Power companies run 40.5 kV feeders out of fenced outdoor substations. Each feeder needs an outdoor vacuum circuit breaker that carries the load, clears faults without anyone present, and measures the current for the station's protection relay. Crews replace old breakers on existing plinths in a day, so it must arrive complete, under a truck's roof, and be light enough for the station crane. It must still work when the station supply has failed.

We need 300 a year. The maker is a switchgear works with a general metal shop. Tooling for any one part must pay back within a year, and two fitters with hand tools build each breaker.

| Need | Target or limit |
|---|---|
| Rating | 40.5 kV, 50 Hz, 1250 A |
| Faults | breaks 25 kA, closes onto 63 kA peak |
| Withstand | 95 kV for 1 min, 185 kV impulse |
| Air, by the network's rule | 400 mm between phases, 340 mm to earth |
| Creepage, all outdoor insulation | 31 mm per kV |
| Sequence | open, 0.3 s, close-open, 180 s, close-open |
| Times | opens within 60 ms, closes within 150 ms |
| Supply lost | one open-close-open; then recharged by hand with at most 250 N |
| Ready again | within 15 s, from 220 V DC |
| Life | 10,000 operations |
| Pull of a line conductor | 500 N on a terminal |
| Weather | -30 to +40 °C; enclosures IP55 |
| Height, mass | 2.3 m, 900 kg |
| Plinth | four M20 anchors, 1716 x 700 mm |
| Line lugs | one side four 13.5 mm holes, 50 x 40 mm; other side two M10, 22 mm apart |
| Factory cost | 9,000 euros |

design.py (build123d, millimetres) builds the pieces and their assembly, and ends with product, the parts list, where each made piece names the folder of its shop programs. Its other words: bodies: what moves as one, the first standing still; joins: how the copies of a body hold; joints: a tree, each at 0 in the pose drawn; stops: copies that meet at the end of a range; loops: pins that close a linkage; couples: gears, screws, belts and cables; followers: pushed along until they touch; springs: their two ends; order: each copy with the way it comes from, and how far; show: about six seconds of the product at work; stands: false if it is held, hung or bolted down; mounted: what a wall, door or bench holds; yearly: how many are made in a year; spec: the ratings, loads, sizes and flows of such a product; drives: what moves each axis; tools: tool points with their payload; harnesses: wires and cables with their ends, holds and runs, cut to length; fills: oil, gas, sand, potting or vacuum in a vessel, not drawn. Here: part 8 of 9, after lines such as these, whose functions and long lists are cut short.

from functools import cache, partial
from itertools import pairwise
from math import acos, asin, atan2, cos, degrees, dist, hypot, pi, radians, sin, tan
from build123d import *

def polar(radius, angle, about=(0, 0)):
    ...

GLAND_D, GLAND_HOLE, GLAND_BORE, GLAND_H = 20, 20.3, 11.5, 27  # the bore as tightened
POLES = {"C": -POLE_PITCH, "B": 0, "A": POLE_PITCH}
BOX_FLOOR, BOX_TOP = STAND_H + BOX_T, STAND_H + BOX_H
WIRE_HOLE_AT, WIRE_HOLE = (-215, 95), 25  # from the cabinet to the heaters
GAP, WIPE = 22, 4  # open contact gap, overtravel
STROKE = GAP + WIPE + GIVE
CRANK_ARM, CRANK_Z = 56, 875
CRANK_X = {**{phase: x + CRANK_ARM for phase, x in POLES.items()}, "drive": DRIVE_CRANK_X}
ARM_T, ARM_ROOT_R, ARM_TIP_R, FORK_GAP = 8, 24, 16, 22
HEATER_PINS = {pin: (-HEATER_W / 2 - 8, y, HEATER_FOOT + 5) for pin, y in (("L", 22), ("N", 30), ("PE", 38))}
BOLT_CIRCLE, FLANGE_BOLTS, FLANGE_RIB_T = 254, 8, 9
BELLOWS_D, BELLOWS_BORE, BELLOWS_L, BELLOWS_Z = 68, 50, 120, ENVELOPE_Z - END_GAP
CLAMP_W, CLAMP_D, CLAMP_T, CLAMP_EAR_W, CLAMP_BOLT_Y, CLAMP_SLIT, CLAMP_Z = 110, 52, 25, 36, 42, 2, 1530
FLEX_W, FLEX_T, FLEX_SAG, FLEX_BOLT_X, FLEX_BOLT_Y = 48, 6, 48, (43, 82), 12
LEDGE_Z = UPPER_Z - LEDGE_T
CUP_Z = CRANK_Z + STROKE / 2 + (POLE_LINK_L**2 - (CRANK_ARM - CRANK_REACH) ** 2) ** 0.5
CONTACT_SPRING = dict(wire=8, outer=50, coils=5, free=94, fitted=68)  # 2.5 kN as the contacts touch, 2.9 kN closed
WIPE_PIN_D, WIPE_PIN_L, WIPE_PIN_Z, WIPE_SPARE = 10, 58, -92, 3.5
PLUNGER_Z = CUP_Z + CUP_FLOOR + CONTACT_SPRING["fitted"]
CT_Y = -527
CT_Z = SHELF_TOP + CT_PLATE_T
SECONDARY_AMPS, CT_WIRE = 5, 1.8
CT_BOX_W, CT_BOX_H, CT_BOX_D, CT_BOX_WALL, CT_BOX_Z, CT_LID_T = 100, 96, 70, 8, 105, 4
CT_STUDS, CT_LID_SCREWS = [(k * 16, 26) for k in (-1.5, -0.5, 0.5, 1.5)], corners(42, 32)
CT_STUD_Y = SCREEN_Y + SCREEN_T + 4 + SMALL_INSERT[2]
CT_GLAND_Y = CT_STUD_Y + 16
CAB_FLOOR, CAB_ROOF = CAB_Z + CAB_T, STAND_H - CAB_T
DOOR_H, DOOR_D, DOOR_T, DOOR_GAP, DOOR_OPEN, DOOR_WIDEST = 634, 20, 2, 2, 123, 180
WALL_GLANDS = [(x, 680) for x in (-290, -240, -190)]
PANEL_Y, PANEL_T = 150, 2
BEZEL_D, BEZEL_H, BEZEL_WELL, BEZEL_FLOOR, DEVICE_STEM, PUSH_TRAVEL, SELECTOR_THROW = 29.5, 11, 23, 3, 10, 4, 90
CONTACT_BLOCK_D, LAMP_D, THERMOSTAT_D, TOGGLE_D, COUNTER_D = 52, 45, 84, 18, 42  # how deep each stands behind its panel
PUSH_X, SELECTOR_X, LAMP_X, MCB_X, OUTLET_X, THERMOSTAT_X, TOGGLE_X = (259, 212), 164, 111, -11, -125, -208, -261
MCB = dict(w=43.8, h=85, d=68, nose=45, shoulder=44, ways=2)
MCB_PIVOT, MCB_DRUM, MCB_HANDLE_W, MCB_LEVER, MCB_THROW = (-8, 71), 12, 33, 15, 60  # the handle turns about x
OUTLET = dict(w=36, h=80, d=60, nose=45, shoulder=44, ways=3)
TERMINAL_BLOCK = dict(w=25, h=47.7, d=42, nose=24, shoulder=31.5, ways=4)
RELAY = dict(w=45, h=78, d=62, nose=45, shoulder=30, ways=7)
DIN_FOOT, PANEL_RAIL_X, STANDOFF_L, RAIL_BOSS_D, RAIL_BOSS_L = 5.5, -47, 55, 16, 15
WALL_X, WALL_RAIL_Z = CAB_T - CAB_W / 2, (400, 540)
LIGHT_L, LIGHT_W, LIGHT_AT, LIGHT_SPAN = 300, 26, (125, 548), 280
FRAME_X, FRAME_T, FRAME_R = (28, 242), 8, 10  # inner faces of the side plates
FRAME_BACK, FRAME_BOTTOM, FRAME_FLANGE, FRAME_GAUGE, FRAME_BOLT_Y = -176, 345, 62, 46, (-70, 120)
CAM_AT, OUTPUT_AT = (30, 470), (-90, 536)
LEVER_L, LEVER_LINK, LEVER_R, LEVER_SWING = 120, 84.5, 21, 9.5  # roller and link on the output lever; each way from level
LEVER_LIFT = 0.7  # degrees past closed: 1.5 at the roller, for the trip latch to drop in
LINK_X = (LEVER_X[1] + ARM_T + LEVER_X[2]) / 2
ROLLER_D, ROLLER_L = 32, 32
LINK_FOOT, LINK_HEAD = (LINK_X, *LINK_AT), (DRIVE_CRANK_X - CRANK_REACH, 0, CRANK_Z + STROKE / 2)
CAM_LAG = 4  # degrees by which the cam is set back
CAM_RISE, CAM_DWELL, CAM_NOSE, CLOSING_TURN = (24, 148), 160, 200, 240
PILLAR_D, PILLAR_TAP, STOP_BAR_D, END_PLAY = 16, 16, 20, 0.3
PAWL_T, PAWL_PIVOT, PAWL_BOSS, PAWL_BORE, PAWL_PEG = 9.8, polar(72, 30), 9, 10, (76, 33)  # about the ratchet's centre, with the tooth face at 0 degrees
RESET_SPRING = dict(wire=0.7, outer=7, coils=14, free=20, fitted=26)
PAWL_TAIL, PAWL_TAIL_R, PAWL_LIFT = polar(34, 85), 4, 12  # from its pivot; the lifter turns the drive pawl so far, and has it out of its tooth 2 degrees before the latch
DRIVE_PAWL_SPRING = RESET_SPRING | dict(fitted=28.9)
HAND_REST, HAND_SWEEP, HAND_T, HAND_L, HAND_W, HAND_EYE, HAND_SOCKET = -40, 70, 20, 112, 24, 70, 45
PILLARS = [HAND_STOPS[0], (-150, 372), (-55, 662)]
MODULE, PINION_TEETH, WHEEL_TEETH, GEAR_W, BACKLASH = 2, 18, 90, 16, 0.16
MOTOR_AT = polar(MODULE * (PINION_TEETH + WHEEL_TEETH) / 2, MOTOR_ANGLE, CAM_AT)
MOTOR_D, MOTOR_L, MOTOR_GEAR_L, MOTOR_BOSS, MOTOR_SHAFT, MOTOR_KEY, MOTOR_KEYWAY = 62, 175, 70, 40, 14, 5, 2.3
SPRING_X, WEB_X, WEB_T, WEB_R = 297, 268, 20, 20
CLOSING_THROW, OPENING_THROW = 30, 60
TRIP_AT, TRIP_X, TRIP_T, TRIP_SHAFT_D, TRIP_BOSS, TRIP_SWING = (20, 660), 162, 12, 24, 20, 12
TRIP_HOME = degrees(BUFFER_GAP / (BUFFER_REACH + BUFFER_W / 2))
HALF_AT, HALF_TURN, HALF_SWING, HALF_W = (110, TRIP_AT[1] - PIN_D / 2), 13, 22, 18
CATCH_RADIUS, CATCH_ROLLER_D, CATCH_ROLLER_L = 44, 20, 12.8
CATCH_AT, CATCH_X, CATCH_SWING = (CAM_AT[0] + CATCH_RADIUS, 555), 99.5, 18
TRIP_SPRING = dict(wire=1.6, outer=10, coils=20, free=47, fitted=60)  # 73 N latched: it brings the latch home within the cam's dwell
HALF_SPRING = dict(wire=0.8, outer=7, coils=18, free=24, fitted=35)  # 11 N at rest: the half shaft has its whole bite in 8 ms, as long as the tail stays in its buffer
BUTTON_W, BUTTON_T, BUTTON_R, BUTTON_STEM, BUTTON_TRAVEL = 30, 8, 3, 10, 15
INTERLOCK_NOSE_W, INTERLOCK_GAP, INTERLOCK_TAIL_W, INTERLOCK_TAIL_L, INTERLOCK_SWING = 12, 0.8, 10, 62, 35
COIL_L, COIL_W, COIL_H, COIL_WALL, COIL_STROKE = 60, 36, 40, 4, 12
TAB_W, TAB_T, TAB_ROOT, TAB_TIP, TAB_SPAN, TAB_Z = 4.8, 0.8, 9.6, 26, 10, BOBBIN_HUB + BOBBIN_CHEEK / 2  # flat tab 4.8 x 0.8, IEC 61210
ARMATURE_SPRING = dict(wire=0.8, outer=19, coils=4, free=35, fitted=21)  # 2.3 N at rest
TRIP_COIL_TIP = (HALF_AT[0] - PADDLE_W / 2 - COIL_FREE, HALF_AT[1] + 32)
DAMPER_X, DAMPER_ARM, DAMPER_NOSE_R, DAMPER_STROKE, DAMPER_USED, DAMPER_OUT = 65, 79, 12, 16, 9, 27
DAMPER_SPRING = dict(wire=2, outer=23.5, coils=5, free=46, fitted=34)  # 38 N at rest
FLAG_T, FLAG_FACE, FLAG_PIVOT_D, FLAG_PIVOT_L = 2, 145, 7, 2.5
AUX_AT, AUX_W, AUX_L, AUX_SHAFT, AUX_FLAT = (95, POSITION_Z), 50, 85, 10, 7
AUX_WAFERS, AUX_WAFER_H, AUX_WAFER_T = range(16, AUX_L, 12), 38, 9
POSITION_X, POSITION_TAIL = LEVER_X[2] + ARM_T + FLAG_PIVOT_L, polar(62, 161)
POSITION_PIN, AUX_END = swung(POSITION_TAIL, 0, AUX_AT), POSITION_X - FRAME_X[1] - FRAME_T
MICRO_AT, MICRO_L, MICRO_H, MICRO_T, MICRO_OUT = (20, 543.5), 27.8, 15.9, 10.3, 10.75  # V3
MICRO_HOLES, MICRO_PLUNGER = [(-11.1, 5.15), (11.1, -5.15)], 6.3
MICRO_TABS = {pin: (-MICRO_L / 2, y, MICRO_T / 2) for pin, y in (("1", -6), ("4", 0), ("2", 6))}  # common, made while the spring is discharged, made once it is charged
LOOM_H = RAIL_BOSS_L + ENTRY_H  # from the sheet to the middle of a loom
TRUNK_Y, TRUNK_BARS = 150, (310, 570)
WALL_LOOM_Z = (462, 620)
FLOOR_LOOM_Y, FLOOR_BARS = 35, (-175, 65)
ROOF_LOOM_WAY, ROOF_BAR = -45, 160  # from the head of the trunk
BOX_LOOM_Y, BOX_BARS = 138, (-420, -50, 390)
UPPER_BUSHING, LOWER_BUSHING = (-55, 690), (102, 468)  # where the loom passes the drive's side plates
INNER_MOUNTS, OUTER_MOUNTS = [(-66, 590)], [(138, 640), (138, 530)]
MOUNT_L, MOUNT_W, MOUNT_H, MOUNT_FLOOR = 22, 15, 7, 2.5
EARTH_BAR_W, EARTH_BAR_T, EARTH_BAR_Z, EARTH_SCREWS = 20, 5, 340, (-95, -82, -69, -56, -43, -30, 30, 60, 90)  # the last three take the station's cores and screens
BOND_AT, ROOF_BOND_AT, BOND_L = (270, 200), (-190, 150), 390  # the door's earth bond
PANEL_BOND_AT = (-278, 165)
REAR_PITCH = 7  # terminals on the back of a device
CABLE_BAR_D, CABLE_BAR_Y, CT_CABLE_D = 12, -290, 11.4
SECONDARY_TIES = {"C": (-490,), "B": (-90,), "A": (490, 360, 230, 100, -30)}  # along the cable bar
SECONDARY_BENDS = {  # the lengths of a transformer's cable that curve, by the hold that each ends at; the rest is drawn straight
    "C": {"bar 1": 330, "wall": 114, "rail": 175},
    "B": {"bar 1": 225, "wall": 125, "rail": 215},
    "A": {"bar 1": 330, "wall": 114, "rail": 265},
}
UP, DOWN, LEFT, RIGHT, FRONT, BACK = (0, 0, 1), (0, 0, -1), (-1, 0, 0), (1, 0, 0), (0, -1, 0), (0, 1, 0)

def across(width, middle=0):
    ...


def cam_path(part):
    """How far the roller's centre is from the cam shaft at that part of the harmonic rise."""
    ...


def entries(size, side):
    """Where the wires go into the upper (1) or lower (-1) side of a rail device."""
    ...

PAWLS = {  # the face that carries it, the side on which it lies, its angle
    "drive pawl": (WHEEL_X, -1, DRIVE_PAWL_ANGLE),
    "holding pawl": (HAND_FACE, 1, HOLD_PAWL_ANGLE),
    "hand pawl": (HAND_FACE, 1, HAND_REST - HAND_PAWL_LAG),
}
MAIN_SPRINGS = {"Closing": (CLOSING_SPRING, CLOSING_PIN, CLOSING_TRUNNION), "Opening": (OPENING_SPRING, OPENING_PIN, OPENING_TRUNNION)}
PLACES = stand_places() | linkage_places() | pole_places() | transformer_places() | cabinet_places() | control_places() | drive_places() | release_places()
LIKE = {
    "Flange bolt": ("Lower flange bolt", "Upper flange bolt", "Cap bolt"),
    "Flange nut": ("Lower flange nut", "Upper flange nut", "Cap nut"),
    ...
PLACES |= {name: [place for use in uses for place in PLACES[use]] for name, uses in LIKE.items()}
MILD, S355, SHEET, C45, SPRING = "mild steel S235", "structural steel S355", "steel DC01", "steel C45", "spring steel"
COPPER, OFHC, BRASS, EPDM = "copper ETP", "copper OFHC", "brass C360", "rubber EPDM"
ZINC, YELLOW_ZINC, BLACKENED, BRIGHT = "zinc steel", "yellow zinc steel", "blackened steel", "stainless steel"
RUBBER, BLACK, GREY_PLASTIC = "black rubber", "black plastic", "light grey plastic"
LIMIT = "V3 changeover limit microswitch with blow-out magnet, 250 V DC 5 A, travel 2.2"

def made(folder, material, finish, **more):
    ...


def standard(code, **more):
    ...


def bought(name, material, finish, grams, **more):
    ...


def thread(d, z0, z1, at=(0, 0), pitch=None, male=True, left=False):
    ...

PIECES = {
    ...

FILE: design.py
    "Position flag": made("position_flag", SHEET, "red paint"),
    "Position flag screw": standard("ISO7045 M4x8"),
    "Flag link": made("flag_link", SHEET, YELLOW_ZINC),
    "Flag pivot": bought("pan head shoulder screw DIN 923 M5 x 2.5, brass", BRASS, "brass", 3.9, threads=[thread(5, 0, -7)]),
    "Flag pivot nut": standard("ISO4035 M5"),
    "Charge flag": made("charge_flag", SHEET, "yellow paint"),
    "Limit switch": bought(LIMIT, "pa66", BLACK, 6),
    "Limit plunger": bought(LIMIT, "pa66", "red plastic", 0.1),
    "Limit switch screw": standard("ISO4762 M3x25"),
    "Limit switch washer": standard("ISO7089 M3"),
    "Limit switch nut": standard("ISO10511 M3"),
}


# ---------------------------------------------------------------- product: what moves as one, and what holds it


@cache
def copies_of(use):
    name, uses = next(((name, uses) for name, uses in LIKE.items() if use in uses), (use, (use,)))
    before = sum(len(PLACES[other]) for other in uses[: uses.index(use)])
    return [f"{name}-{before + k + 1}" for k in range(len(PLACES[use]))]


def every(*names):
    return [copy for name in names for copy in copies_of(name)]


def some(name, *numbers):
    return [copies_of(name)[number - 1] for number in numbers]


def share(k, count, *names):
    """The copies of these pieces that belong to number k of that many like units."""
    return [copy for name in names for n, copy in enumerate(every(name)) if n * count // len(PLACES[name]) == k]


def joined(kind, many, few):
    """Joins each of the many to its own one of the few."""
    many, few = (every(copies) if isinstance(copies, str) else copies for copies in (many, few))
    return [[copy, few[k * len(few) // len(many)], kind] for k, copy in enumerate(many)]


SUPPLIES = ("motor breaker", "control breaker", "heater breaker")
BREAKERS, BREAKER_HANDLES = every("Motor breaker", "Miniature breaker"), every("Motor breaker handle", "Breaker handle")
PAWL_COPIES, PAWL_SPRINGS = every("Drive pawl", "Pawl"), every("Drive pawl spring", "Reset spring")[:3]
BODIES = {
    "frame": every("Trough"),
    "door": every("Door", "Door rail", "Door stile", "Hinge socket half", "Window seal", "Window pane", "Rating plate", "Plate rivet", "Door boss", "Door bond screw", "Lock body", "Lock nut"),
    "lower handle": share(0, 2, "Lock handle", "Lock key", "Lock tongue"),
    "upper handle": share(1, 2, "Lock handle", "Lock key", "Lock tongue"),
    "pinion": every("Motor shaft", "Pinion", "Pinion screw"),
    "gear wheel": every("Gear wheel", "Wheel bush") + share(0, 3, "Pawl screw", "Pawl anchor") + PAWL_SPRINGS[:1],
    "cam shaft": every("Cam shaft", "Closing cam", "Cam spacer", "Snail", "Hand ratchet", "Motor ratchet", "Lever sleeve", "Latch roller stud", "Latch roller clip")
    + every("Flywheel", "Shaft end washer", "Shaft end bolt", "Closing crank") + share(0, 2, "Spring crank pin", "Spring rod screw") + every("Backstop inner ring", "Roller bearing inner ring"),
    "latch roller": every("Latch roller", "Latch roller cup", "Latch roller needles"),  # the needles of both rollers go round with their cups
    "hand lever": every("Hand lever") + share(2, 3, "Pawl screw", "Pawl anchor") + PAWL_SPRINGS[2:],
    **{name: [PAWL_COPIES[k], *share(k, 3, "Pawl peg")] for k, name in enumerate(PAWLS)},
    "output shaft": every("Output shaft", "Output lever", "Damper arm", "Roller pin", "Rod end pin", "Opening crank") + share(1, 2, "Spring crank pin", "Spring rod screw")
    + every("Bearing inner ring") + ["Rod end ball-1", "Flag pivot-1"],
    "cam roller": every("Cam roller", "Cam roller cup", "Cam roller needles"),
    "drive link": every("Rod end", "Drive rod", "Drive rod nut"),
    "tie bar": every("Tie knuckle", "Long tie rod", "Short tie rod", "Middle tie rod", "Tie lock nut", "Left-hand lock nut"),
    **{f"crank {name}": share(k, 4, "Crank hub", "Crank arm", "Crank bush", "Tie pin", "Tie clip", "Crank pin", "Crank clip") for k, name in enumerate(CRANK_X)},
    "trip latch": every("Trip latch shaft", "Trip latch", "Trip latch pin", "Trip latch peg"),
    "half shaft": every("Half shaft", "Trip paddle") + share(0, 2, "Latch shaft clip", "Reset peg") + some("Cross pin", 1),
    "closing latch": every("Closing latch shaft", "Closing latch", "Closing paddle", "Interlock washer") + share(1, 2, "Latch shaft clip", "Reset peg") + some("Cross pin", 2, 3, 4),
    "interlock": every("Closing interlock", "Interlock peg"),
    "trip armature": share(0, 2, "Armature", "Armature pin", "Armature shim", "Armature clip"),
    "closing armature": share(1, 2, "Armature", "Armature pin", "Armature shim", "Armature clip"),
    "trip button": ["Trip button-1", "Button pin-1"],
    "closing button": ["Closing button-1", "Button pin-2"],
    "damper piston": every("Damper piston", "Damper valve", "Damper valve clip"),  # the valve lifts 1 on the way back
    "flag link": every("Flag link"),
    "position flag": every("Position flag", "Auxiliary rotor", "Position flag screw") + ["Flag pivot-2", "Flag pivot nut-2"],
    "charge flag": every("Charge flag"),
    "limit plunger": every("Limit plunger"),
    "close push button": every("Close push button"),
    "open push button": every("Open push button"),
    "selector": every("Selector knob"),
    **{name: [handle] for name, handle in zip(SUPPLIES, BREAKER_HANDLES)},
}
BODIES["crank drive"].append("Rod end ball-2")
for k, name in enumerate(MAIN_SPRINGS):
    BODIES[f"{name.lower()} trunnion"] = share(k, 2, "Trunnion", "Trunnion clip") + [f"{name} spring seat-1", f"{name} spring-1"]
    BODIES[f"{name.lower()} rod"] = [f"{name} spring rod-1", f"{name} spring seat-2", f"{name} spring nut-1"]
for k, phase in enumerate(POLES):
    BODIES[f"link {phase}"] = share(k, 3, "Pole link")
    BODIES[f"cup {phase}"] = share(k, 3, "Spring cup", "Cup pin", "Cup clip", "Contact spring")
    BODIES[f"stem {phase}"] = share(k, 3, "Moving stem", "Moving contact", "Bellows shield", "Stem clamp", "Clamp bolt", "Clamp nut", "Inner link bolt", "Link plate")
    BODIES[f"stem {phase}"] += share(k, 3, "Clamp lock washer", "Inner link lock washer", "Stem lock nut", "Rod cap", "Insulating rod", "Rod jacket", "Rod plunger", "Plunger O-ring", "Wipe pin")

# Screws that carry a pawl, roller, spring rod or flag, turn with a shaft, or hold a stem guide are set in thread-locker.
# The pole bases, their bolts and the cabinet's roof are bedded in sealant. Neither is listed as a join
JOINS = [
    *[join for rail in every("Long floor rail") for join in joined("weld", every("End floor rail", "Inner floor rail"), [rail])],
    *joined("weld", some("Leg", 1, 3, 5, 7, 2, 4, 6, 8), "Long floor rail"),
    *joined("weld", some("Leg", 1, 2, 7, 8, 3, 4, 5, 6), every("End floor rail", "Inner floor rail")),
    *joined("weld", some("Leg", 1, 3, 2, 4, 5, 7, 6, 8), "Short top rail"),
    *joined("weld", "Leg", "Long top rail"),
    *joined("weld", some("Long top rail", 1, 2, 1, 2, 3, 4, 3, 4), "Short top rail"),
    *joined("weld", some("Long top rail", 2, 3), "Cable bar"),
    *joined("weld", every("Shelf rib", "Mirrored shelf rib"), "Shelf"),
    *joined("weld", every("Box end", "Post", "Pivot post", "Box lacing bar", "Cover boss", "Deck"), "Trough"),
    *joined("weld", every("Box end", "Post", "Pivot post", "Lifting lug"), "Deck"),
    *joined("glue", "Box gasket", "Trough"),
    *joined("weld", "Cover stop", "Box cover"),
    *joined("weld", "Crank arm", "Crank hub"),
    *joined("press", "Crank bush", "Crank hub"),
    *joined("weld", "Base sleeve", [f"Pole base {phase}-1" for phase in POLES]),
    *joined("press", "Liner bush", "Base sleeve"),
    *joined("glue", "Cement", "Porcelain"),  # the cement is poured, and keys into the flange's grooves
    *joined("glue", "Cement", "Flange"),
    *[join for name in ("Porcelain", "Flange") for join in joined("glue", "Cement sealant", name)],
    *joined("glue", "Desiccant", [f"Pole base {phase}-1" for phase in POLES]),
    *[join for name in ("Seal ring", every("Vapour shield")[::2]) for join in joined("braze", name, "Envelope")],
    *joined("braze", every("Vapour shield")[1::2], every("Vapour shield")[::2]),
    *joined("braze", "Shield ring", "Vapour shield"),
    *[join for name in ("Seal ring", "End shield") for join in joined("braze", every(name)[::2], "Bottom end plate")],
    *[join for name in ("Getter", every("Seal ring")[1::2], every("End shield")[1::2]) for join in joined("braze", name, "Top end plate")],
    *[join for name in ("Top end plate", "Fixed contact") for join in joined("braze", name, "Fixed stem")],
    *[join for name in ("Bellows shield", "Moving contact") for join in joined("braze", name, "Moving stem")],
    *joined("braze", "Bellows", "Bottom end plate"),  # its other end is brazed to the moving shield, and stands under springs
    *joined("glue", "Potting cushion", every("Porcelain")[1::2]),
    *[join for name in ("Envelope", "Potting cushion") for join in joined("overmould", "Potting", name)],
    *joined("clamp", "Stem clamp", "Moving stem"),
    *joined("glue", "Rod cap", "Insulating rod"),
    *joined("glue", "Rod plunger", "Insulating rod"),
    *joined("overmould", "Rod jacket", "Insulating rod"),
    *joined("press", "Wipe pin", "Rod plunger"),
    *joined("linked", "CT winding", "CT core"),
    *joined("glue", "CT winding", "Core saddle"),
    *joined("press", "Core earthing pin", "Core saddle"),
    *joined("solder", "Far secondary lead", every("CT winding")[::2]),
    *joined("solder", "Near secondary lead", every("CT winding")[1::2]),
    *joined("solder", "Far secondary lead", [share(k, 3, "Terminal insert")[n] for k in range(3) for n in (0, 3)]),
    *joined("solder", "Near secondary lead", [share(k, 3, "Terminal insert")[n] for k in range(3) for n in (1, 2)]),
    *joined("braze", every("Primary leg")[::2], "Primary bar"),
    *joined("solder", every("Primary leg")[1::2], "Primary bar"),  # silver solder, by induction, once the cores are on the bar
    *joined("braze", every("CT link terminal", "CT line terminal"), some("Primary leg", 1, 3, 5, 2, 4, 6)),
    *[[body, part, kind] for name in ("Primary leg", "Primary bar", "CT winding", "Core saddle", "CT screen", "Foot insert", "Terminal insert", "Gland insert") for part, body, kind in joined("overmould", name, "CT body")],
    *joined("weld", every("Cabinet floor", "Cabinet roof", "Door frame", "Rail boss", "Wall lacing bar", "Guard lug", "Service frame"), "Cabinet shell"),
    *joined("glue", "Service gasket", "Cabinet shell"),
    *joined("weld", "Floor lacing bar", "Cabinet floor"),
    *joined("weld", every("Roof lacing bar", "Roof boss"), "Cabinet roof"),
    *joined("weld", every("Cabinet floor", "Cabinet roof", "Hinge pin half"), "Door frame"),
    *joined("glue", "Door gasket", "Door frame"),
    *joined("weld", every("Door rail", "Door stile", "Hinge socket half", "Door boss"), "Door"),
    *joined("weld", every("Panel nut", "Heater nut", "Panel boss"), "Control panel"),
    *joined("press", "Clinch nut", every("Control panel", "Drive cover")),
    *joined("clamp", "End stop", some("Panel rail", 1, 1) + some("Wall rail", 1, 2, 2)),
    *joined("clamp", "Box end stop", "Box rail"),
    *joined("snap", "Thermostat", "Control panel"),
    *joined("glue", some("Legend plate", 1, 2, 3, 4, 7), "Control panel"),
    *joined("glue", some("Legend plate", 5, 6), "Escutcheon"),
    *joined("rests", "Charging handle", "Cabinet floor"),
    *joined("glue", "Fascia", "Drive cover"),
    *joined("snap", "Counter", "Drive cover"),
    *joined("weld", every("Pawl block", "Trip coil bracket", "Damper bracket"), "Gear side plate"),
    *joined("weld", every("Closing coil bracket", "Buffer bracket"), "Spring side plate"),
    *joined("glue", "Latch buffer", "Buffer bracket"),
    *joined("snap", "Snap bushing", every("Gear side plate", "Spring side plate", "Spring side plate")),
    *joined("press", every("Small bush")[:5], "Gear side plate"),
    *joined("press", every("Small bush")[5:] + every("Large bush"), "Spring side plate"),
    *joined("press", every("Bearing outer ring", "Roller bearing outer ring"), "Bearing carrier"),
    *joined("press", "Backstop outer ring", "Backstop carrier"),
    *joined("press", "Bearing inner ring", "Output shaft"),
    *joined("press", every("Backstop inner ring", "Roller bearing inner ring"), "Cam shaft"),
    *joined("press", "Wheel bush", "Gear wheel"),
    *joined("press", "Pawl peg", PAWL_COPIES),
    *joined("press", "Pawl anchor", every("Gear wheel", "Pawl block", "Hand lever")),
    *joined("weld", every("Output lever", "Damper arm"), "Output shaft"),
    *joined("press", some("Output lever", 2, 3), "Roller pin"),
    *joined("press", some("Output lever", 3), "Rod end pin"),
    *joined("press", "Cam roller cup", "Cam roller"),
    *joined("press", "Latch roller cup", "Latch roller"),
    *joined("press", "Spring crank pin", every("Cam shaft", "Output shaft")),
    *joined("press", every("Trip latch pin", "Cross pin"), every("Trip latch shaft", "Half shaft") + 3 * every("Closing latch shaft")),
    *joined("press", every("Trip latch peg", "Reset peg"), every("Trip latch shaft", "Half shaft", "Closing latch shaft")),
    *joined("press", every("Reset anchor", "Stop pin"), "Gear side plate"),
    *joined("press", every("Interlock peg", "Interlock anchor"), every("Closing interlock", "Spring side plate")),
    *joined("press", "Button pin", every("Trip button", "Closing button")),
    *[join for name in ("Coil winding", "Coil tab", "Coil washer") for join in joined("glue", name, "Coil bobbin")],
    *joined("solder", "Coil tab", "Coil winding"),
    *joined("press", "Coil bush", "Coil frame"),
    *joined("press", "Armature pin", "Armature"),
    *joined("glue", "Armature shim", "Armature"),
    *joined("press", "Damper sleeve", "Damper cylinder"),
    *joined("glue", "Damper foam", "Damper cap"),
]


# ---------------------------------------------------------------- product: motion


def hinge(name, on, moves, at, axis, travel=None, **more):
    return {"name": name, "type": "hinge", "on": on, "moves": moves, "at": list(at), "axis": list(axis), **({"range": list(travel)} if travel else {}), **more}


def slide(*joint, **more):
    return hinge(*joint, **more) | {"type": "slide"}


def pinned(first, second, at, axis):
    return {"between": [first, second], "at": list(at), "axis": list(axis)}


def follower(joint, between, way):
    return {"joint": joint, "between": between, "toward": way}


def stop(joint, at, *between):
    return {"joint": joint, "at": at, "between": list(between)}


def point_of(copy, at):
    name, number = copy.rsplit("-", 1)
    return (PLACES[name][int(number) - 1] * Pos(at)).position


def point_on(copy, z=0):
    return list(point_of(copy, (0, 0, z)))


def axis_of(copy, way=1):
    return list(Vector(point_on(copy, way)) - Vector(point_on(copy)))


def sprung(copy, length, first, second):
    return {"copy": copy, "from": [first, point_on(copy)], "to": [second, point_on(copy, length)]}


RELEASED, TRIPPED, OPENED = {"closing coil": COIL_STROKE}, {"trip coil": COIL_STROKE}, {"output": -2 * LEVER_SWING}
JOINTS = [
    hinge("door", "frame", "door", point_on("Hinge pin half-1"), UP, (-DOOR_OPEN, DOOR_WIDEST - DOOR_OPEN), holds_by="hand"),
    *[hinge(name, "door", name, point_on(lock), axis_of(lock, -1), (0, 90), holds_by=[lock, handle])
      for name, lock, handle in zip(("lower handle", "upper handle"), every("Lock body"), every("Lock handle"))],
    hinge("charge", "frame", "gear wheel", point_on("Gear wheel-1", GEAR_W / 2), LEFT, (0, 360), after=RELEASED | {"output": LEVER_LIFT}),
    hinge("pinion", "frame", "pinion", point_on("Motor-1"), LEFT),
    hinge("closing", "gear wheel", "cam shaft", point_on("Gear wheel-1", GEAR_W / 2), LEFT, (0, CLOSING_TURN), after=RELEASED | {"charge": 0, "output": LEVER_LIFT}, holds_by="load"),
    hinge("latch roller", "cam shaft", "latch roller", point_on("Latch roller-1", CATCH_ROLLER_L / 2), RIGHT),
    hinge("hand lever", "frame", "hand lever", point_on("Hand lever-1", HAND_T / 2), RIGHT, (0, HAND_SWEEP), holds_by="hand"),
    *[hinge(name, on, name, point_on(screw, PAWL_T / 2), RIGHT, (-1 - lifted, 15 - lifted))
      for name, on, screw, lifted in zip(PAWLS, ("gear wheel", "frame", "hand lever"), every("Pawl screw"), (PAWL_LIFT, 0, 0))],
    hinge("output", "frame", "output shaft", (LINK_X, *OUTPUT_AT), RIGHT, (-2 * LEVER_SWING, LEVER_LIFT), after=TRIPPED, holds_by=["Trip latch-1", "Cam roller-1"]),
    hinge("cam roller", "output shaft", "cam roller", point_on("Cam roller-1", ROLLER_L / 2), RIGHT),
    hinge("drive link", "output shaft", "drive link", LINK_FOOT, axis_of("Drive rod-1"), type="ball", range={"tilt": [-25, 25], "lean": [-25, 25], "turn": [-5, 5]}),
    *[hinge(f"crank {name}", "frame", f"crank {name}", (x, 0, CRANK_Z), FRONT) for name, x in CRANK_X.items()],
    hinge("tie bar", "crank drive", "tie bar", point_on("Tie knuckle-4"), FRONT),
    slide("trip coil", "frame", "trip armature", point_on("Armature-1"), BACK, (0, COIL_STROKE)),
    slide("closing coil", "frame", "closing armature", point_on("Armature-2"), UP, (0, COIL_STROKE)),
    slide("trip button", "frame", "trip button", point_on("Button guide-1"), FRONT, (0, BUTTON_TRAVEL), holds_by="hand"),
    slide("closing button", "frame", "closing button", point_on("Button guide-2"), FRONT, (0, BUTTON_TRAVEL), after=TRIPPED | OPENED, holds_by="hand"),
    hinge("half shaft", "frame", "half shaft", (TRIP_X, *HALF_AT), RIGHT, (-HALF_SWING, 0)),
    hinge("trip latch", "frame", "trip latch", (TRIP_X, *TRIP_AT), RIGHT, (-TRIP_SWING, TRIP_HOME)),
    hinge("closing latch", "frame", "closing latch", (CATCH_X, *CATCH_AT), RIGHT, (0, CATCH_SWING)),
    hinge("interlock", "frame", "interlock", point_on("Closing interlock-1", ARM_T / 2), RIGHT, (-1, INTERLOCK_SWING)),
    slide("damper", "frame", "damper piston", point_on("Damper cap-1"), BACK, (0, DAMPER_STROKE)),
    hinge("flag link", "output shaft", "flag link", point_on("Flag link-1", FLAG_T / 2), RIGHT),
    hinge("position flag", "frame", "position flag", point_on("Auxiliary switch-1"), RIGHT),
    hinge("charge flag", "frame", "charge flag", point_on("Charge flag-1", FLAG_T / 2), RIGHT, (0, 8)),
    slide("limit switch", "frame", "limit plunger", (FRAME_X[1] - MICRO_T / 2, MICRO_AT[0] + MICRO_PLUNGER, MICRO_AT[1] - MICRO_H / 2), UP, (0, 2.2)),
    *[slide(name, "frame", name, point_on(head), FRONT, (0, PUSH_TRAVEL), holds_by="hand") for name, head in zip(("close push button", "open push button"), every("Push button head"))],
    hinge("selector", "frame", "selector", point_on("Selector-1"), BACK, (0, SELECTOR_THROW), holds_by=["Selector-1", "Selector knob-1"]),
    *[hinge(name, "frame", name, point_on(handle), LEFT, (0, MCB_THROW), holds_by=[case, handle]) for name, case, handle in zip(SUPPLIES, BREAKERS, BREAKER_HANDLES)],
]
LOOPS = [
    {"between": ["drive link", "crank drive"], "at": list(LINK_HEAD), "type": "ball"},
    pinned("flag link", "position flag", (POSITION_X, *POSITION_PIN), RIGHT),
]
FOLLOWERS = [
    follower("drive pawl", ["Drive pawl-1", "Motor ratchet-1", "Pawl lifter-1"], -1),
    follower("holding pawl", ["Pawl-1", "Hand ratchet-1"], -1),
    follower("hand pawl", ["Pawl-2", "Hand ratchet-1"], -1),
    follower("trip latch", ["Trip latch-1", "Cam roller-1"], 1),
    follower("half shaft", ["Trip paddle-1", "Armature pin-1", "Trip button-1"], 1),  # the thrown latch's tail, too, keeps it turned
    follower("closing latch", ["Closing paddle-1", "Armature pin-2", "Closing button-1"], -1),
    follower("interlock", ["Closing interlock-1", "Output lever-2"], -1),
    follower("damper", ["Damper piston-1", "Damper arm-1"], -1),
    follower("charge flag", ["Charge flag-1", "Snail-1"], -1),
    follower("limit switch", ["Limit plunger-1", "Charge flag-1"], -1),
]
SPRINGS = [
    *[sprung(copy, RESET_SPRING["fitted"], on, body)
      for copy, on, body in zip(every("Reset spring"), ("frame", "hand lever", "frame"), ("holding pawl", "hand pawl", "closing latch"))],
    sprung("Half shaft spring-1", HALF_SPRING["fitted"], "frame", "half shaft"),
    sprung("Drive pawl spring-1", DRIVE_PAWL_SPRING["fitted"], "gear wheel", "drive pawl"),
    sprung("Trip latch spring-1", TRIP_SPRING["fitted"], "frame", "trip latch"),
    *[sprung(copy, ARMATURE_SPRING["fitted"], "frame", body) for copy, body in zip(every("Armature spring"), ("trip armature", "closing armature"))],
    sprung("Interlock spring-1", RESET_SPRING["fitted"], "frame", "interlock"),
    sprung("Damper spring-1", DAMPER_SPRING["fitted"], "frame", "damper piston"),
]
for name, (spring, pin, trunnion) in MAIN_SPRINGS.items():
    rocker, puller = f"{name.lower()} trunnion", f"{name.lower()} rod"
    JOINTS += [hinge(rocker, "frame", rocker, (FRAME_X[1], *trunnion), RIGHT), slide(puller, rocker, puller, (SPRING_X, *trunnion), axis_of(f"{name} spring-1"), (-2, 2 * CLOSING_THROW))]
    LOOPS.append(pinned(puller, {"Closing": "cam shaft", "Opening": "output shaft"}[name], (SPRING_X, *pin), RIGHT))
    SPRINGS.append(sprung(f"{name} spring-1", spring["fitted"], rocker, puller))
for n, (phase, x) in enumerate(POLES.items(), 1):
    crank, link, cup, stem = (f"{body} {phase}" for body in ("crank", "link", "cup", "stem"))
    JOINTS += [
        hinge(link, crank, link, point_on(f"Pole link-{n}"), FRONT),
        slide(f"stroke {phase}", "frame", cup, (x, 0, BOX_TOP), UP, (-STROKE - 0.5, 1.2)),
        slide(f"overtravel {phase}", cup, stem, (x, 0, PLUNGER_Z + WIPE_PIN_Z), UP, (-1.2, WIPE)),
    ]
    LOOPS += [pinned("tie bar", crank, point_on(f"Tie knuckle-{n}"), FRONT), pinned(link, cup, (x, 0, CUP_Z), FRONT)]
    FOLLOWERS.append(follower(f"overtravel {phase}", [f"Moving contact-{n}", f"Fixed contact-{n}"], 1))
    SPRINGS += [sprung(f"Contact spring-{n}", CONTACT_SPRING["fitted"], cup, stem), sprung(f"Bellows-{n}", BELLOWS_L, "frame", stem)]
    for copy, side in zip(share(n - 1, 3, "Flexible link"), (1, -1)):  # each bends like a leaf, but presses with next to no force
        SPRINGS.append({"copy": copy, "from": ["frame", [x + side * FLEX_BOLT_X[1], 0, LEDGE_Z]], "to": [stem, [x + side * FLEX_BOLT_X[0], 0, CLAMP_Z]]})

STOPS = [
    stop("door", -DOOR_OPEN, "Door rail-1", "Door gasket-1"),
    stop("hand lever", 0, "Hand lever-1", "Pillar-1"),
    stop("hand lever", HAND_SWEEP, "Hand lever-1", "Stop post-1"),
    stop("output", -2 * LEVER_SWING, "Output lever-2", "Stop bar-1"),
    stop("trip latch", -TRIP_SWING, "Trip latch-1", "Stop bar-2"),
    stop("trip latch", TRIP_HOME, "Trip latch-1", "Latch buffer-1"),
    stop("half shaft", 0, "Reset peg-1", "Stop pin-1"),
    stop("half shaft", -HALF_SWING, "Reset peg-1", "Stop pin-2"),
    stop("closing latch", 0, "Reset peg-2", "Stop pin-3"),
    stop("trip coil", COIL_STROKE, "Armature shim-1", "Coil core-1"),
    stop("closing coil", COIL_STROKE, "Armature shim-2", "Coil core-2"),
]


def closing_stroke(steps=8):
    """The cam turns through its rise, and the output lever rides on it."""
    start, end = CAM_RISE
    for k in range(steps + 1):
        lift = cam_path(k / steps) - cam_path(1) + LEVER_L * sin(radians(LEVER_SWING + LEVER_LIFT)) + 0.2
        lever = max(degrees(asin(lift / LEVER_L)), -LEVER_SWING) - LEVER_SWING
        yield {"move": {"charge": 0, "closing": start + (end - start) * k / steps - CAM_LAG, "output": min(lever, LEVER_LIFT)}, "seconds": 0.08, "steady": True}


SHOW = [
    {"move": {"charge": 0, "closing": 0, **TRIPPED}, "seconds": 0.2},
    {"move": OPENED, "seconds": 0.5},
    {"move": {"close push button": PUSH_TRAVEL, **RELEASED}, "seconds": 0.4},
    *closing_stroke(),
    {"move": {"charge": 0, "closing": CAM_DWELL, "trip coil": 0}, "seconds": 0.15, "steady": True},
    {"move": {"charge": 0, "closing": CLOSING_TURN, "close push button": 0, "closing coil": 0}, "seconds": 0.2},
    {"move": {"output": 0}, "seconds": 0.1},
    {"move": {"closing": 0, "charge": CLOSING_TURN}, "seconds": 0.8, "steady": True},
    {"move": {"closing": 0, "charge": 360}, "seconds": 1, "steady": True},
    {"move": {"door": -DOOR_OPEN}, "seconds": 1.6},
    {"move": {"lower handle": 90, "upper handle": 90}, "seconds": 0.7},
]


# ---------------------------------------------------------------- product: wiring


def wire_end(copy, by, out, pins, row=None, **more):
    """out, row and the pins are in the piece's own coordinates."""
    points = {pin: point_of(copy, at) for pin, at in pins.items()}
    ways = {key: list(point_of(copy, way) - point_of(copy, (0, 0, 0))) for key, way in (("out", out), ("row", row)) if way}
    return {"on": copy, "by": by, "at": list(sum(points.values(), Vector()) / len(points)), **ways, "pins": {pin: list(at) for pin, at in points.items()}, **more}


def rail_end(copy, size, side, pins):
    """A dash stands for a way that this end leaves alone."""
    return wire_end(copy, "ferrule", (0, side, 0), {pin: at for pin, at in zip(pins.split(), entries(size, side)) if pin != "-"})


def rear_end(copy, depth, pins, by="ferrule"):
    """Terminals in a row on the back of a device."""
    names = pins.split()
    return wire_end(copy, by, DOWN, {pin: ((k - (len(names) - 1) / 2) * REAR_PITCH, 0, -depth) for k, pin in enumerate(names) if pin != "-"})


def earth_end(n):
    return wire_end("Earth bar-1", "ring M5", BACK, {"1": (EARTH_SCREWS[n - 1], 0, EARTH_BAR_T)}, UP)


def boss_end(name, way):
    return wire_end(f"{name} boss-1", "ring M5", way, {"1": (0, 0, RAIL_BOSS_L)}, UP)


def earth_drop(n, x, top):
    """The way down the wall, over the lower rail, to a screw of the earth bar."""
    bar_x, y, _ = earth_end(n)["at"]
    return (x, y, top), (x, y, EARTH_BAR_Z + 55), (bar_x, y, EARTH_BAR_Z + 28), f"earth{n}"


def coil_end(k):
    """On both tabs of a coil."""
    return wire_end(share(k, 2, "Coil tab")[0], "spade 4.8", RIGHT, {pin: (TAB_TIP - 7, 0, TAB_T / 2 - n * TAB_SPAN) for n, pin in enumerate("12")})


def heater_end(copy):
    return wire_end(copy, "ferrule", LEFT, HEATER_PINS)


def wafer_end(pins):
    """The first digit of a pin is its wafer; 1 and 2 are the NC contact, 3 and 4 the NO contact."""
    spots = {pin: ((int(pin[1]) - 2.5) * AUX_W / 5, AUX_WAFER_H / 2, AUX_WAFERS[int(pin[0]) - 1] + AUX_WAFER_T / 2) for pin in pins.split()}
    return wire_end("Auxiliary switch-1", "ferrule", BACK, spots)


def ties(name, along, *bars):
    """Cable ties, numbered in turn; each bar is a copy and the points that are tied to it."""
    spots = [(copy, at) for copy, points in bars for at in points]
    return {f"{name} {n}": {"tie": copy, "at": list(at), "along": list(along)} for n, (copy, at) in enumerate(spots, 1)}


def breakout(at, along):
    return {"at": list(at), "along": list(along)}


def circuit(size, amps, nets):
    """Each net is a list of chains, and each chain names the pins that are wired in turn."""
    chains = [(net, chain.split()) for net, listed in nets.items() for chain in listed.split(",")]
    return [[net, first, second, size, amps] for net, pins in chains for first, second in zip(pins, pins[1:])]


def gripped(gland):
    return {"by": gland, "at": point_on(gland, GLAND_H - 10), "along": axis_of(gland)}


def dressed(route, ends, holds, cover=None):
    """A route is a hold, the corners that the fitter bends, and the next hold or an end, into which it turns squarely."""
    start, *points, last = route
    if "out" in ends.get(last, ()):
        at, out = Vector(ends[last]["at"]), Vector(ends[last]["out"])
        before = Vector(points[-1] if points else (holds | ends)[start]["at"])
        knee = at + out * (before - at).dot(out)
        points += [knee] if (knee - before).length > 1 else []
    return {"via": [start, 0, *map(list, points), last], "dressed": True, **({"cover": cover} if cover else {})}

def control_harness():
    """One laced loom: up the hinge side of the cabinet, along its floor and roof, through the drive and into the linkage box."""
    wall, floor, roof, box = WALL_X + LOOM_H, CAB_FLOOR + LOOM_H, CAB_ROOF - LOOM_H, BOX_FLOOR + LOOM_H - 4
    (low, high), (left, right), outside = WALL_LOOM_Z, FRAME_X, FRAME_X[1] + FRAME_T + MOUNT_H + 4
    (pillar_y, pillar_z), hole, thin = PILLARS[2], WIRE_HOLE_AT, 2  # the thin end of a branch lies so much nearer to its bar

    def under_roof(reach):
        return (*polar(reach, ROOF_LOOM_WAY, (wall, TRUNK_Y)), roof)

    def on_floor(*xs, sunk=0):
        return [(x, FLOOR_LOOM_Y, floor - sunk) for x in xs]

    inner_y = INNER_MOUNTS[0][0]
    ends = {
        **{f"X{n}": rail_end(f"Control terminal-{n}", TERMINAL_BLOCK, 1, "1 2 3 4") for n in range(1, 5)},
        **{f"K{n}": rail_end(f"Relay-{n}", RELAY, -1, "- - - - - A1 A2") for n in (1, 2)},
        **{f"K{n}a": rail_end(f"Relay-{n}", RELAY, -1, "11 21 31 41") for n in (1, 2)},
        **{f"K{n}b": rail_end(f"Relay-{n}", RELAY, 1, "22 12 14 24 32 42 34") for n in (1, 2)},
        **{f"Q{n}in": rail_end(breaker, MCB, 1, "1 3") for n, breaker in enumerate(BREAKERS, 1)},
        **{f"Q{n}": rail_end(breaker, MCB, -1, "2 4") for n, breaker in enumerate(BREAKERS, 1)},
        **{f"earth{n}": earth_end(n) for n in (3, 4, 5, 6)},
        "panel": boss_end("Panel", FRONT),
        "outlet": rail_end("Outlet-1", OUTLET, -1, "L PE N"),
        "thermostat": rear_end("Thermostat-1", THERMOSTAT_D, "L N H"),
        "toggle": rear_end("Light switch-1", TOGGLE_D, "1 2", by="solder"),
        "lamp": rear_end("Signal lamp-1", LAMP_D, "1 2"),
        "local": rear_end("Selector contacts-1", CONTACT_BLOCK_D, "13 14 - -"),
        "remote": rear_end("Selector contacts-1", CONTACT_BLOCK_D, "- - 21 22"),
        "close": rear_end("Push button contacts-1", CONTACT_BLOCK_D, "13 14"),
        "open": rear_end("Push button contacts-2", CONTACT_BLOCK_D, "13 14"),
        "counter": rear_end("Counter-1", COUNTER_D, "1 2"),
        "light": wire_end("Strip light-1", "ferrule", RIGHT, {pin: (LIGHT_SPAN / 2 - 8, y, LIGHT_W / 2 + 2) for pin, y in (("L", -4), ("N", 4))}, after="Drive cover-1"),
        "motor": rear_end("Motor-1", MOTOR_L, "1 2", by="lead"),
        "limit": wire_end("Limit switch-1", "spade 4.8", LEFT, MICRO_TABS),
        "tripcoil": coil_end(0),
        "closecoil": coil_end(1),
        "aux": wafer_end("11 12 13 14 21 22 23 24"),
        "signal": wafer_end("43 44 53 54"),
        "heater": heater_end("Cabinet heater-1"),
        "heaterC": heater_end("Box heater-1"),
        "heaterA": heater_end("Box heater-2"),
        **{f"X{phase}{part}": rail_end(f"Box terminal-{n}", TERMINAL_BLOCK, side, "- L N PE") for n, phase in enumerate("AC", 1) for part, side in (("in", 1), ("", -1))},
    }
    holds = {
        **ties("trunk", UP, *[(f"Wall lacing bar-{n}", [(wall, TRUNK_Y, z) for z in heights]) for n, heights in ((3, (210, 285, 365)), (4, (490, 655)))]),
        **ties("terminals", FRONT, ("Wall lacing bar-1", [*[(wall, y, low) for y in (102, 79, 57, 31)], (wall - thin, -8, low)])),
        **ties("relays", FRONT, ("Wall lacing bar-2", [(wall - thin, y, high) for y in (92, 47)])),
        **ties("floor", RIGHT, ("Floor lacing bar-1", on_floor(-262, -237, -128, -80)), ("Floor lacing bar-2", on_floor(-36, -2, 85) + on_floor(130, 164, sunk=thin))),
        **ties("roof", (*polar(1, ROOF_LOOM_WAY), 0), ("Roof lacing bar-1", [under_roof(ROOF_BAR + reach) for reach in (-90, 0, 90)])),
        **ties("pillar", RIGHT, ("Pillar-3", [(x, pillar_y, pillar_z + PILLAR_D) for x in (65, 82, 180)])),
        **ties("inner", DOWN, ("Tie mount-1", [(right - MOUNT_H - 4, *INNER_MOUNTS[0])])),
        **ties("outer", DOWN, *[(f"Tie mount-{n}", [(outside, *at)]) for n, at in enumerate(OUTER_MOUNTS, 2)]),
        **ties("box", RIGHT, *[(f"Box lacing bar-{n}", [(x, BOX_LOOM_Y, box) for x in across(180, middle)]) for n, middle in enumerate(BOX_BARS, 1)]),
        "low fork": breakout((wall, TRUNK_Y, low - 60), UP),
        "high fork": breakout((wall, TRUNK_Y, high - 40), UP),
        "switch fork": breakout((282, 40, UPPER_BUSHING[1]), BACK),
        "coil fork": breakout((right - 14, *LOWER_BUSHING), LEFT),
        "box fork": breakout((545, BOX_LOOM_Y - 8, 915), UP),
    }
    routes = [
        *pairwise(["trunk 1", "trunk 2", "trunk 3", "low fork", "trunk 4", "high fork", "trunk 5"]),
        *[(f"{name} {n}", f"{name} {n + 1}") for name, count in (("terminals", 5), ("relays", 2), ("floor", 9), ("roof", 3), ("pillar", 3), ("outer", 2), ("box", 6)) for n in range(1, count)],
        # the rails on the wall
        ("low fork", (wall, TRUNK_Y, low), "terminals 1"),
        *[(f"terminals {n}", last) for n, names in enumerate(("X4 K2", "X3 K2a", "X2 K1", "X1 K1a"), 1) for last in names.split()],
        *[("terminals 5", *earth_drop(n, wall - thin, low)) for n in (3, 4, 5, 6)],
        ("high fork", (wall, TRUNK_Y, high), "relays 1"), ("relays 1", "K2b"), ("relays 2", "K1b"),
        # the control panel
        ("trunk 3", (wall, TRUNK_Y, 340), (wall - 12, 125, 315), "heater"),
        ("trunk 1", (wall, TRUNK_Y, floor), (wall, FLOOR_LOOM_Y, floor), "floor 1"),
        ("floor 1", *on_floor(-248), (-248, 70, floor - 10), (PANEL_BOND_AT[0], 100, floor - 10), "panel"),
        ("floor 2", *on_floor(THERMOSTAT_X), (THERMOSTAT_X, 90, floor), (TOGGLE_X, 90, floor), "toggle"),
        ("floor 3", *on_floor(-100), (-100, 109, floor - 8), "outlet"),
        *[(f"floor {n}", *on_floor(ends[last]["at"][0]), last) for n, last in ((2, "thermostat"), (7, "lamp"), (8, "remote"), (8, "local"), (9, "open"))],
        ("floor 9", *on_floor(190), (215, 68, floor), (PUSH_X[0], 68, floor), "close"),
        # the drive
        ("trunk 5", under_roof(0), "roof 1"),
        ("roof 2", under_roof(ROOF_BAR + 40), "light"),
        ("roof 3", under_roof(290), (-80, pillar_y, roof), (-20, *UPPER_BUSHING), (left + 4, *UPPER_BUSHING), (52, pillar_y, pillar_z + PILLAR_D), "pillar 1"),
        ("pillar 2", (104, pillar_y, pillar_z + PILLAR_D), (104, -28, pillar_z + PILLAR_D), (72, 5, TRIP_COIL_TIP[1]), "tripcoil"),
        ("pillar 3", (205, pillar_y, pillar_z + PILLAR_D), (225, pillar_y - 24, pillar_z), (231, inner_y, 615), "inner 1"),
        ("inner 1", (231, inner_y, 570), (ends["limit"]["at"][0], pillar_y, MICRO_AT[1]), "limit"),
        ("inner 1", (231, inner_y, 570), (231, -66, 510), (231, MOTOR_AT[0], 470), "motor"),
        ("pillar 3", (196, pillar_y, pillar_z + PILLAR_D), (right - 18, *UPPER_BUSHING), (282, *UPPER_BUSHING), "switch fork"),
        ("switch fork", "aux"), ("switch fork", (282, 60, UPPER_BUSHING[1]), "signal"),
        ("switch fork", (282, 60, UPPER_BUSHING[1]), (outside, 100, UPPER_BUSHING[1]), (outside, OUTER_MOUNTS[0][0], UPPER_BUSHING[1]), "outer 1"),
        ("outer 2", (outside, OUTER_MOUNTS[1][0], 505), (outside + 10, *LOWER_BUSHING), "coil fork"),
        ("coil fork", (214, *LOWER_BUSHING), "closecoil"),
        ("coil fork", (205, *LOWER_BUSHING), (195, 70, 455), "counter"),
        # the linkage box
        ("roof 1", under_roof(ROOF_BAR - 65), (*hole, roof), (*hole, box), (hole[0] + 20, BOX_LOOM_Y, box), "box 3"),
        ("box 1", (-595, BOX_LOOM_Y, box), (-595, 118, 877), "heaterC"),
        ("box 6", (545, BOX_LOOM_Y, box), "box fork"),
        *[("box fork", (545, BOX_LOOM_Y - 8, 940), last) for last in ("XCin", "XAin")],
        ("box 6", (520, BOX_LOOM_Y, box), "XC"),
        ("XA", "heaterA"),
    ]
    for n, tie in ((3, 4), (2, 5), (1, 6)):
        x = ends[f"Q{n}"]["at"][0]
        routes += [(f"floor {tie}", *on_floor(x), (x, 80, floor - 8), f"Q{n}"), (f"floor {tie}", *on_floor(x), (x, 70, 260), f"Q{n}in")]
    motor = {
        "M+ in": "X1.1 Q1in.1",
        "M- in": "X1.2 Q1in.3",
        "M+": "Q1.2 K1a.11",
        "M-": "Q1.4 K1a.21",
        "motor+": "K1b.14 motor.1",
        "motor-": "K1b.24 motor.2",
    }
    control = {
        "C+ in": "X1.3 Q2in.1",
        "C- in": "X1.4 Q2in.3",
        "C+": "Q2.2 local.13 remote.21, Q2.2 K1.A1 X2.4 signal.43",
        "C-": "Q2.4 lamp.2 counter.2 limit.1, Q2.4 K2.A2 tripcoil.2",
        "discharged": "limit.4 K1.A2",
        "charged": "closecoil.2 X3.4 limit.2",  # the only return of the closing coil, and of the station's lamp "charged"
        "local": "local.14 open.13 close.13",
        "remote": "remote.22 X2.1",
        "close order": "close.14 X2.2 K2a.11 aux.13",
        "anti-pump": "aux.14 K2.A1 K2b.14",
        "not pumping": "K2b.12 aux.11",
        "close": "aux.12 closecoil.1",
        "trip order": "open.14 X2.3 aux.23",
        "trip": "aux.24 tripcoil.1",
        "closed": "signal.44 lamp.1, signal.44 counter.1",
    }
    signals = {"signal common": "X3.1 aux.21 signal.53", "is closed": "signal.54 X3.2", "is open": "aux.22 X3.3"}
    mains = {"L in": "X4.1 Q3in.1", "L": "Q3.2 outlet.L"}
    neutral = {"N in": "X4.2 Q3in.3", "N": "Q3.4 outlet.N"}
    services = {"L": "outlet.L thermostat.L toggle.1", "light": "toggle.2 light.L"}
    wires = [
        *circuit("1.5 mm2 black", 0.5, motor),
        *circuit("1.5 mm2 grey", 0.1, control | signals),  # the lasting current; a coil takes 2 A for under 0.1 s
        *circuit("1.5 mm2 brown", 6, mains),
        *circuit("1.5 mm2 blue", 6, neutral),
        *circuit("1.5 mm2 brown", 0.7, services),
        *circuit("1.5 mm2 blue", 0.7, {"N": "outlet.N thermostat.N, Q3.4 light.N"}),
        *circuit("1.5 mm2 silicone brown", 0.7, {"heat": "thermostat.H heater.L XCin.L XAin.L, XC.L heaterC.L, XA.L heaterA.L"}),
        *circuit("1.5 mm2 silicone blue", 0.7, {"N": "thermostat.N heater.N XCin.N XAin.N, XC.N heaterC.N, XA.N heaterA.N"}),
        *circuit("1.5 mm2 silicone green-yellow", 0, {"PE": "earth6.1 panel.1, earth3.1 outlet.PE, earth4.1 heater.PE, earth5.1 XCin.PE XAin.PE, XC.PE heaterC.PE, XA.PE heaterA.PE"}),
    ]
    sleeved = ("X4", "heater", "light", "toggle", "thermostat", "outlet", "Q3", "Q3in")
    runs = [dressed(route, ends, holds, "grey sleeve" if route[-1] in (*holds, *sleeved) else None) for route in routes]
    return {"name": "Control loom", "after": "Panel screw-1", "ends": ends, "holds": holds, "runs": runs, "wires": wires}


def secondary_harness(k, phase):
    """From a transformer's box down through the shelf, along the cable bar and through a wall gland to the upper rail."""
    x, y, (gland_x, z), floor = POLES[phase], CT_Y + CT_GLAND_Y, WALL_GLANDS[k], CT_Z + CT_BOX_Z - CT_BOX_H / 2
    way, pins, beside = 1 if gland_x > x else -1, ("1S1", "2S1", "2S2", "1S2"), (CABLE_BAR_D + CT_CABLE_D) / 2
    terminals = rail_end(f"Secondary terminal-{k + 1}", TERMINAL_BLOCK, 1, " ".join(sorted(pins)))
    ends = {
        "ct": wire_end(f"CT body-{k + 1}", "ring M5", DOWN, {pin: (stud_x, CT_STUD_Y, CT_BOX_Z + up) for pin, (stud_x, up) in zip(pins, CT_STUDS)}, BACK),
        "box": {"by": "strip", "at": [x, y, floor], "along": list(UP)},
        "rail": {"by": "strip", "at": list(Vector(terminals["at"]) + (0, 0, 30)), "along": list(DOWN)},
        "terminals": terminals,
    }
    y_tied, z_tied = (CABLE_BAR_Y, z + beside) if phase == "B" else (CABLE_BAR_Y + beside, z)  # one lies on top of the bar, the others beside it
    spots = (*SECONDARY_TIES[phase], gland_x - 70 * way)
    holds = {
        "ct gland": gripped(f"CT gland-{k + 1}"),
        "shelf": gripped(f"Shelf gland-{k + 1}"),
        **ties("bar", (way, 0, 0), ("Cable bar-1", [(spot, y_tied, z_tied) for spot in spots])),
        "wall": gripped(f"Wall gland-{k + 1}"),
    }
    spans = pairwise(["box", *holds, "rail"])
    places = {name: place["at"] for name, place in (ends | holds).items()}
    run = ["box", *[item for first, second in spans for item in (SECONDARY_BENDS[phase].get(second, dist(places[first], places[second])), second)]]
    stripped = [("box", (x, y, floor + 16), (x, CT_Y + CT_STUD_Y, floor + 48), "ct"), ("rail", "terminals")]
    cores = [[f"{phase} {pin}", pin, pin, colour, SECONDARY_AMPS] for pin, colour in zip(pins, ("brown", "black", "grey", "blue"))]
    return {
        "name": f"Secondary cable {phase}",
        "after": share(k, 3, "CT plate nut")[-1],
        "ends": ends,
        "holds": holds,
        "runs": [run, *[dressed(route, ends, holds) for route in stripped]],
        "cables": [{"kind": "4x4 cable", "d": CT_CABLE_D, "from": "box", "to": "rail", "cores": cores}],
        "wires": [[net, f"{route[0]}.{pin}", f"{route[-1]}.{pin}", f"4 mm2 {colour}", amps] for route in stripped for net, pin, _, colour, amps in cores],
    }


def star_links():
    """The S2 ends of each set of cores are linked from block to block and earthed once."""
    ends = {f"S{n}": rail_end(f"Secondary terminal-{n}", TERMINAL_BLOCK, -1, "- 1S2 - 2S2") for n in (1, 2, 3)} | {f"earth{n}": earth_end(n) for n in (1, 2)}
    wall, low = WALL_X + LOOM_H - 2, WALL_LOOM_Z[0]
    holds = {"fork": breakout((wall, ends["S1"]["at"][1], low), DOWN)}
    routes = [
        *[(first, (*ends[first]["at"][:2], low + 20), second) for first, second in pairwise(("S3", "S2", "S1"))],
        ("S1", "fork"),
        *[("fork", *earth_drop(n, wall, low - 45)) for n in (1, 2)],
    ]
    wires = circuit("2.5 mm2 green-yellow", 0, {"PE": "S3.1S2 S2.1S2 S1.1S2 earth1.1, S3.2S2 S2.2S2 S1.2S2 earth2.1"})
    return {"name": "Star links", "after": "Panel screw-1", "ends": ends, "holds": holds, "runs": [dressed(route, ends, holds) for route in routes], "wires": wires}


def door_bond():
    ends = {name.lower(): boss_end(name, way) for name, way in (("Roof", RIGHT), ("Door", FRONT))}
    loop = ["roof", BOND_L, [-260, 155, 690], [-300, 215, 560], "door"]
    return {"name": "Door bond", "after": "@door", "ends": ends, "holds": {}, "runs": [loop], "wires": [["PE", "roof.1", "door.1", "4 mm2 flex green-yellow"]]}


HARNESSES = [*[secondary_harness(k, phase) for k, phase in enumerate(POLES)], control_harness(), star_links(), door_bond()]


# ---------------------------------------------------------------- product: order of assembly


def put(copies, *moves, **more):
    """Each move is a way and a distance, from the piece's place outward."""
    step = {"put": [copies] if copies[0] == "@" else every(copies) if isinstance(copies, str) else copies, **more}
    ways, lengths = moves[::2], moves[1::2]
    if len(ways) == 1:
        return step | {"from": list(ways[0]), "travel": lengths[0]}
    return step | ({"path": [[length * part for part in way] for way, length in zip(ways, lengths)]} if ways else {})


def unit(name, steps, *moves):
    """Built aside, then fitted whole."""
    return [{"group": name, "steps": steps}, put(f"@{name}", *moves)]


def reverse(way):
    return tuple(-part for part in way)


def bolting(name, bolt, nut=(), pick=every):
    """bolt and nut are their ways in; each one's washers go its way."""
    return [put(pick(f"{name} {part}"), *moves) for part, moves in (("head washer", bolt), ("bolt", bolt), ("washer", nut), ("lock washer", nut), ("nut", nut)) if f"{name} {part}" in PLACES]


def ring_bolting(name, way, pick=every):
    """A flange's bolts and nuts go in sideways between the sheds, from the four sides in turn."""
    steps = []
    for side, numbers in ((BACK, (1, 2, 3)), (FRONT, (5, 6, 7)), (RIGHT, (0,)), (LEFT, (4,))):

        def quarter(piece):
            return [copy for n, copy in enumerate(pick(piece)) if n % FLANGE_BOLTS in numbers]

        steps += bolting(name, (way, 42, side, 90), (reverse(way), 16, side, 90), quarter)
    return steps


def one_by_one(copies, *moves):
    return [put([copy], *moves) for copy in copies]


INTO_TOWERS = (RIGHT, LEFT, LEFT, RIGHT)  # from each row of rail bolts


def stand_steps():
    return [
        put("Long floor rail"),
        *[put(name, UP, 800) for name in ("End floor rail", "Inner floor rail", "Leg", "Long top rail", "Short top rail")],
        put("Cable bar", DOWN, 60, RIGHT, 1500),
        *[step for k, way in enumerate((RIGHT, LEFT)) for step in bolting("Earth", (way, 110, UP, 100), (reverse(way), 40), partial(share, k, 2))],
        *[put(share(k, 2, f"Anchor {part}"), UP, 60, way, 100) for k, way in enumerate((RIGHT, LEFT)) for part in ("stud", "washer", "nut")],
    ]


def housing_steps():
    """Cabinet, drive and linkage box go on the stand together."""
    along = axis_of("Drive rod-1")
    drive_rod = [put("Drive rod"), put(["Drive rod nut-1"], reverse(along), 50), put(["Drive rod nut-2"], along, 50), put(["Rod end-2", "Rod end ball-2"], along, 50)]
    box = [
        put("Trough"),
        put("Cover boss", FRONT, 20, UP, 300),
        put("Box end", UP, 300),
        put(every("Post", "Pivot post", "Box lacing bar"), UP, 300),
        put("Deck", UP, 50),
        put("Lifting lug", UP, 50),
        put("Box gasket", BACK, 20),
    ]
    housing = [
        *cabinet_steps(),
        *unit("spring drive", drive_steps(), DOWN, 35, LEFT, 25, BACK, 450),
        *unit("drive rod", drive_rod, along, 220),
        *unit("box", box, UP, 200),
        put("Drive bolt", UP, 80, RIGHT, 25, BACK, 300),
        *[put(some(f"Drive {part}", n, n + 2), DOWN, 17, BACK, PANEL_Y - y, DOWN, 15, BACK, 100) for n, y in enumerate(FRAME_BOLT_Y, 1) for part in ("washer", "nut")],
        *[step for k, way in enumerate((RIGHT, LEFT)) for step in bolting("Cabinet", (UP, 80, BACK, 300), (DOWN, 35, way, 20, BACK, 340), partial(share, k, 2))],
    ]
    steps = unit("housing", housing, UP, 700)
    for k, (under, over) in enumerate(zip(INTO_TOWERS, (RIGHT, RIGHT, LEFT, LEFT))):
        steps += bolting("Box", (DOWN, 130, under, 80), (UP, 60, over, 54, BACK, 300), partial(share, k, 4))
    return steps


def shelf_steps():
    shelf = [put("Shelf"), put(every("Shelf rib", "Mirrored shelf rib"), DOWN, 150), *bolting("Eye", (UP, 60), (DOWN, 120)), put("Shelf gland", DOWN, 120), put("Shelf gland nut", UP, 20)]
    steps = unit("shelf", shelf, UP, 400)
    for k, way in enumerate(INTO_TOWERS):
        steps += bolting("Shelf", (DOWN, 130, way, 80), (UP, 30, way, 80, BACK, 30, DOWN, 140), partial(share, k, 4))
    return steps
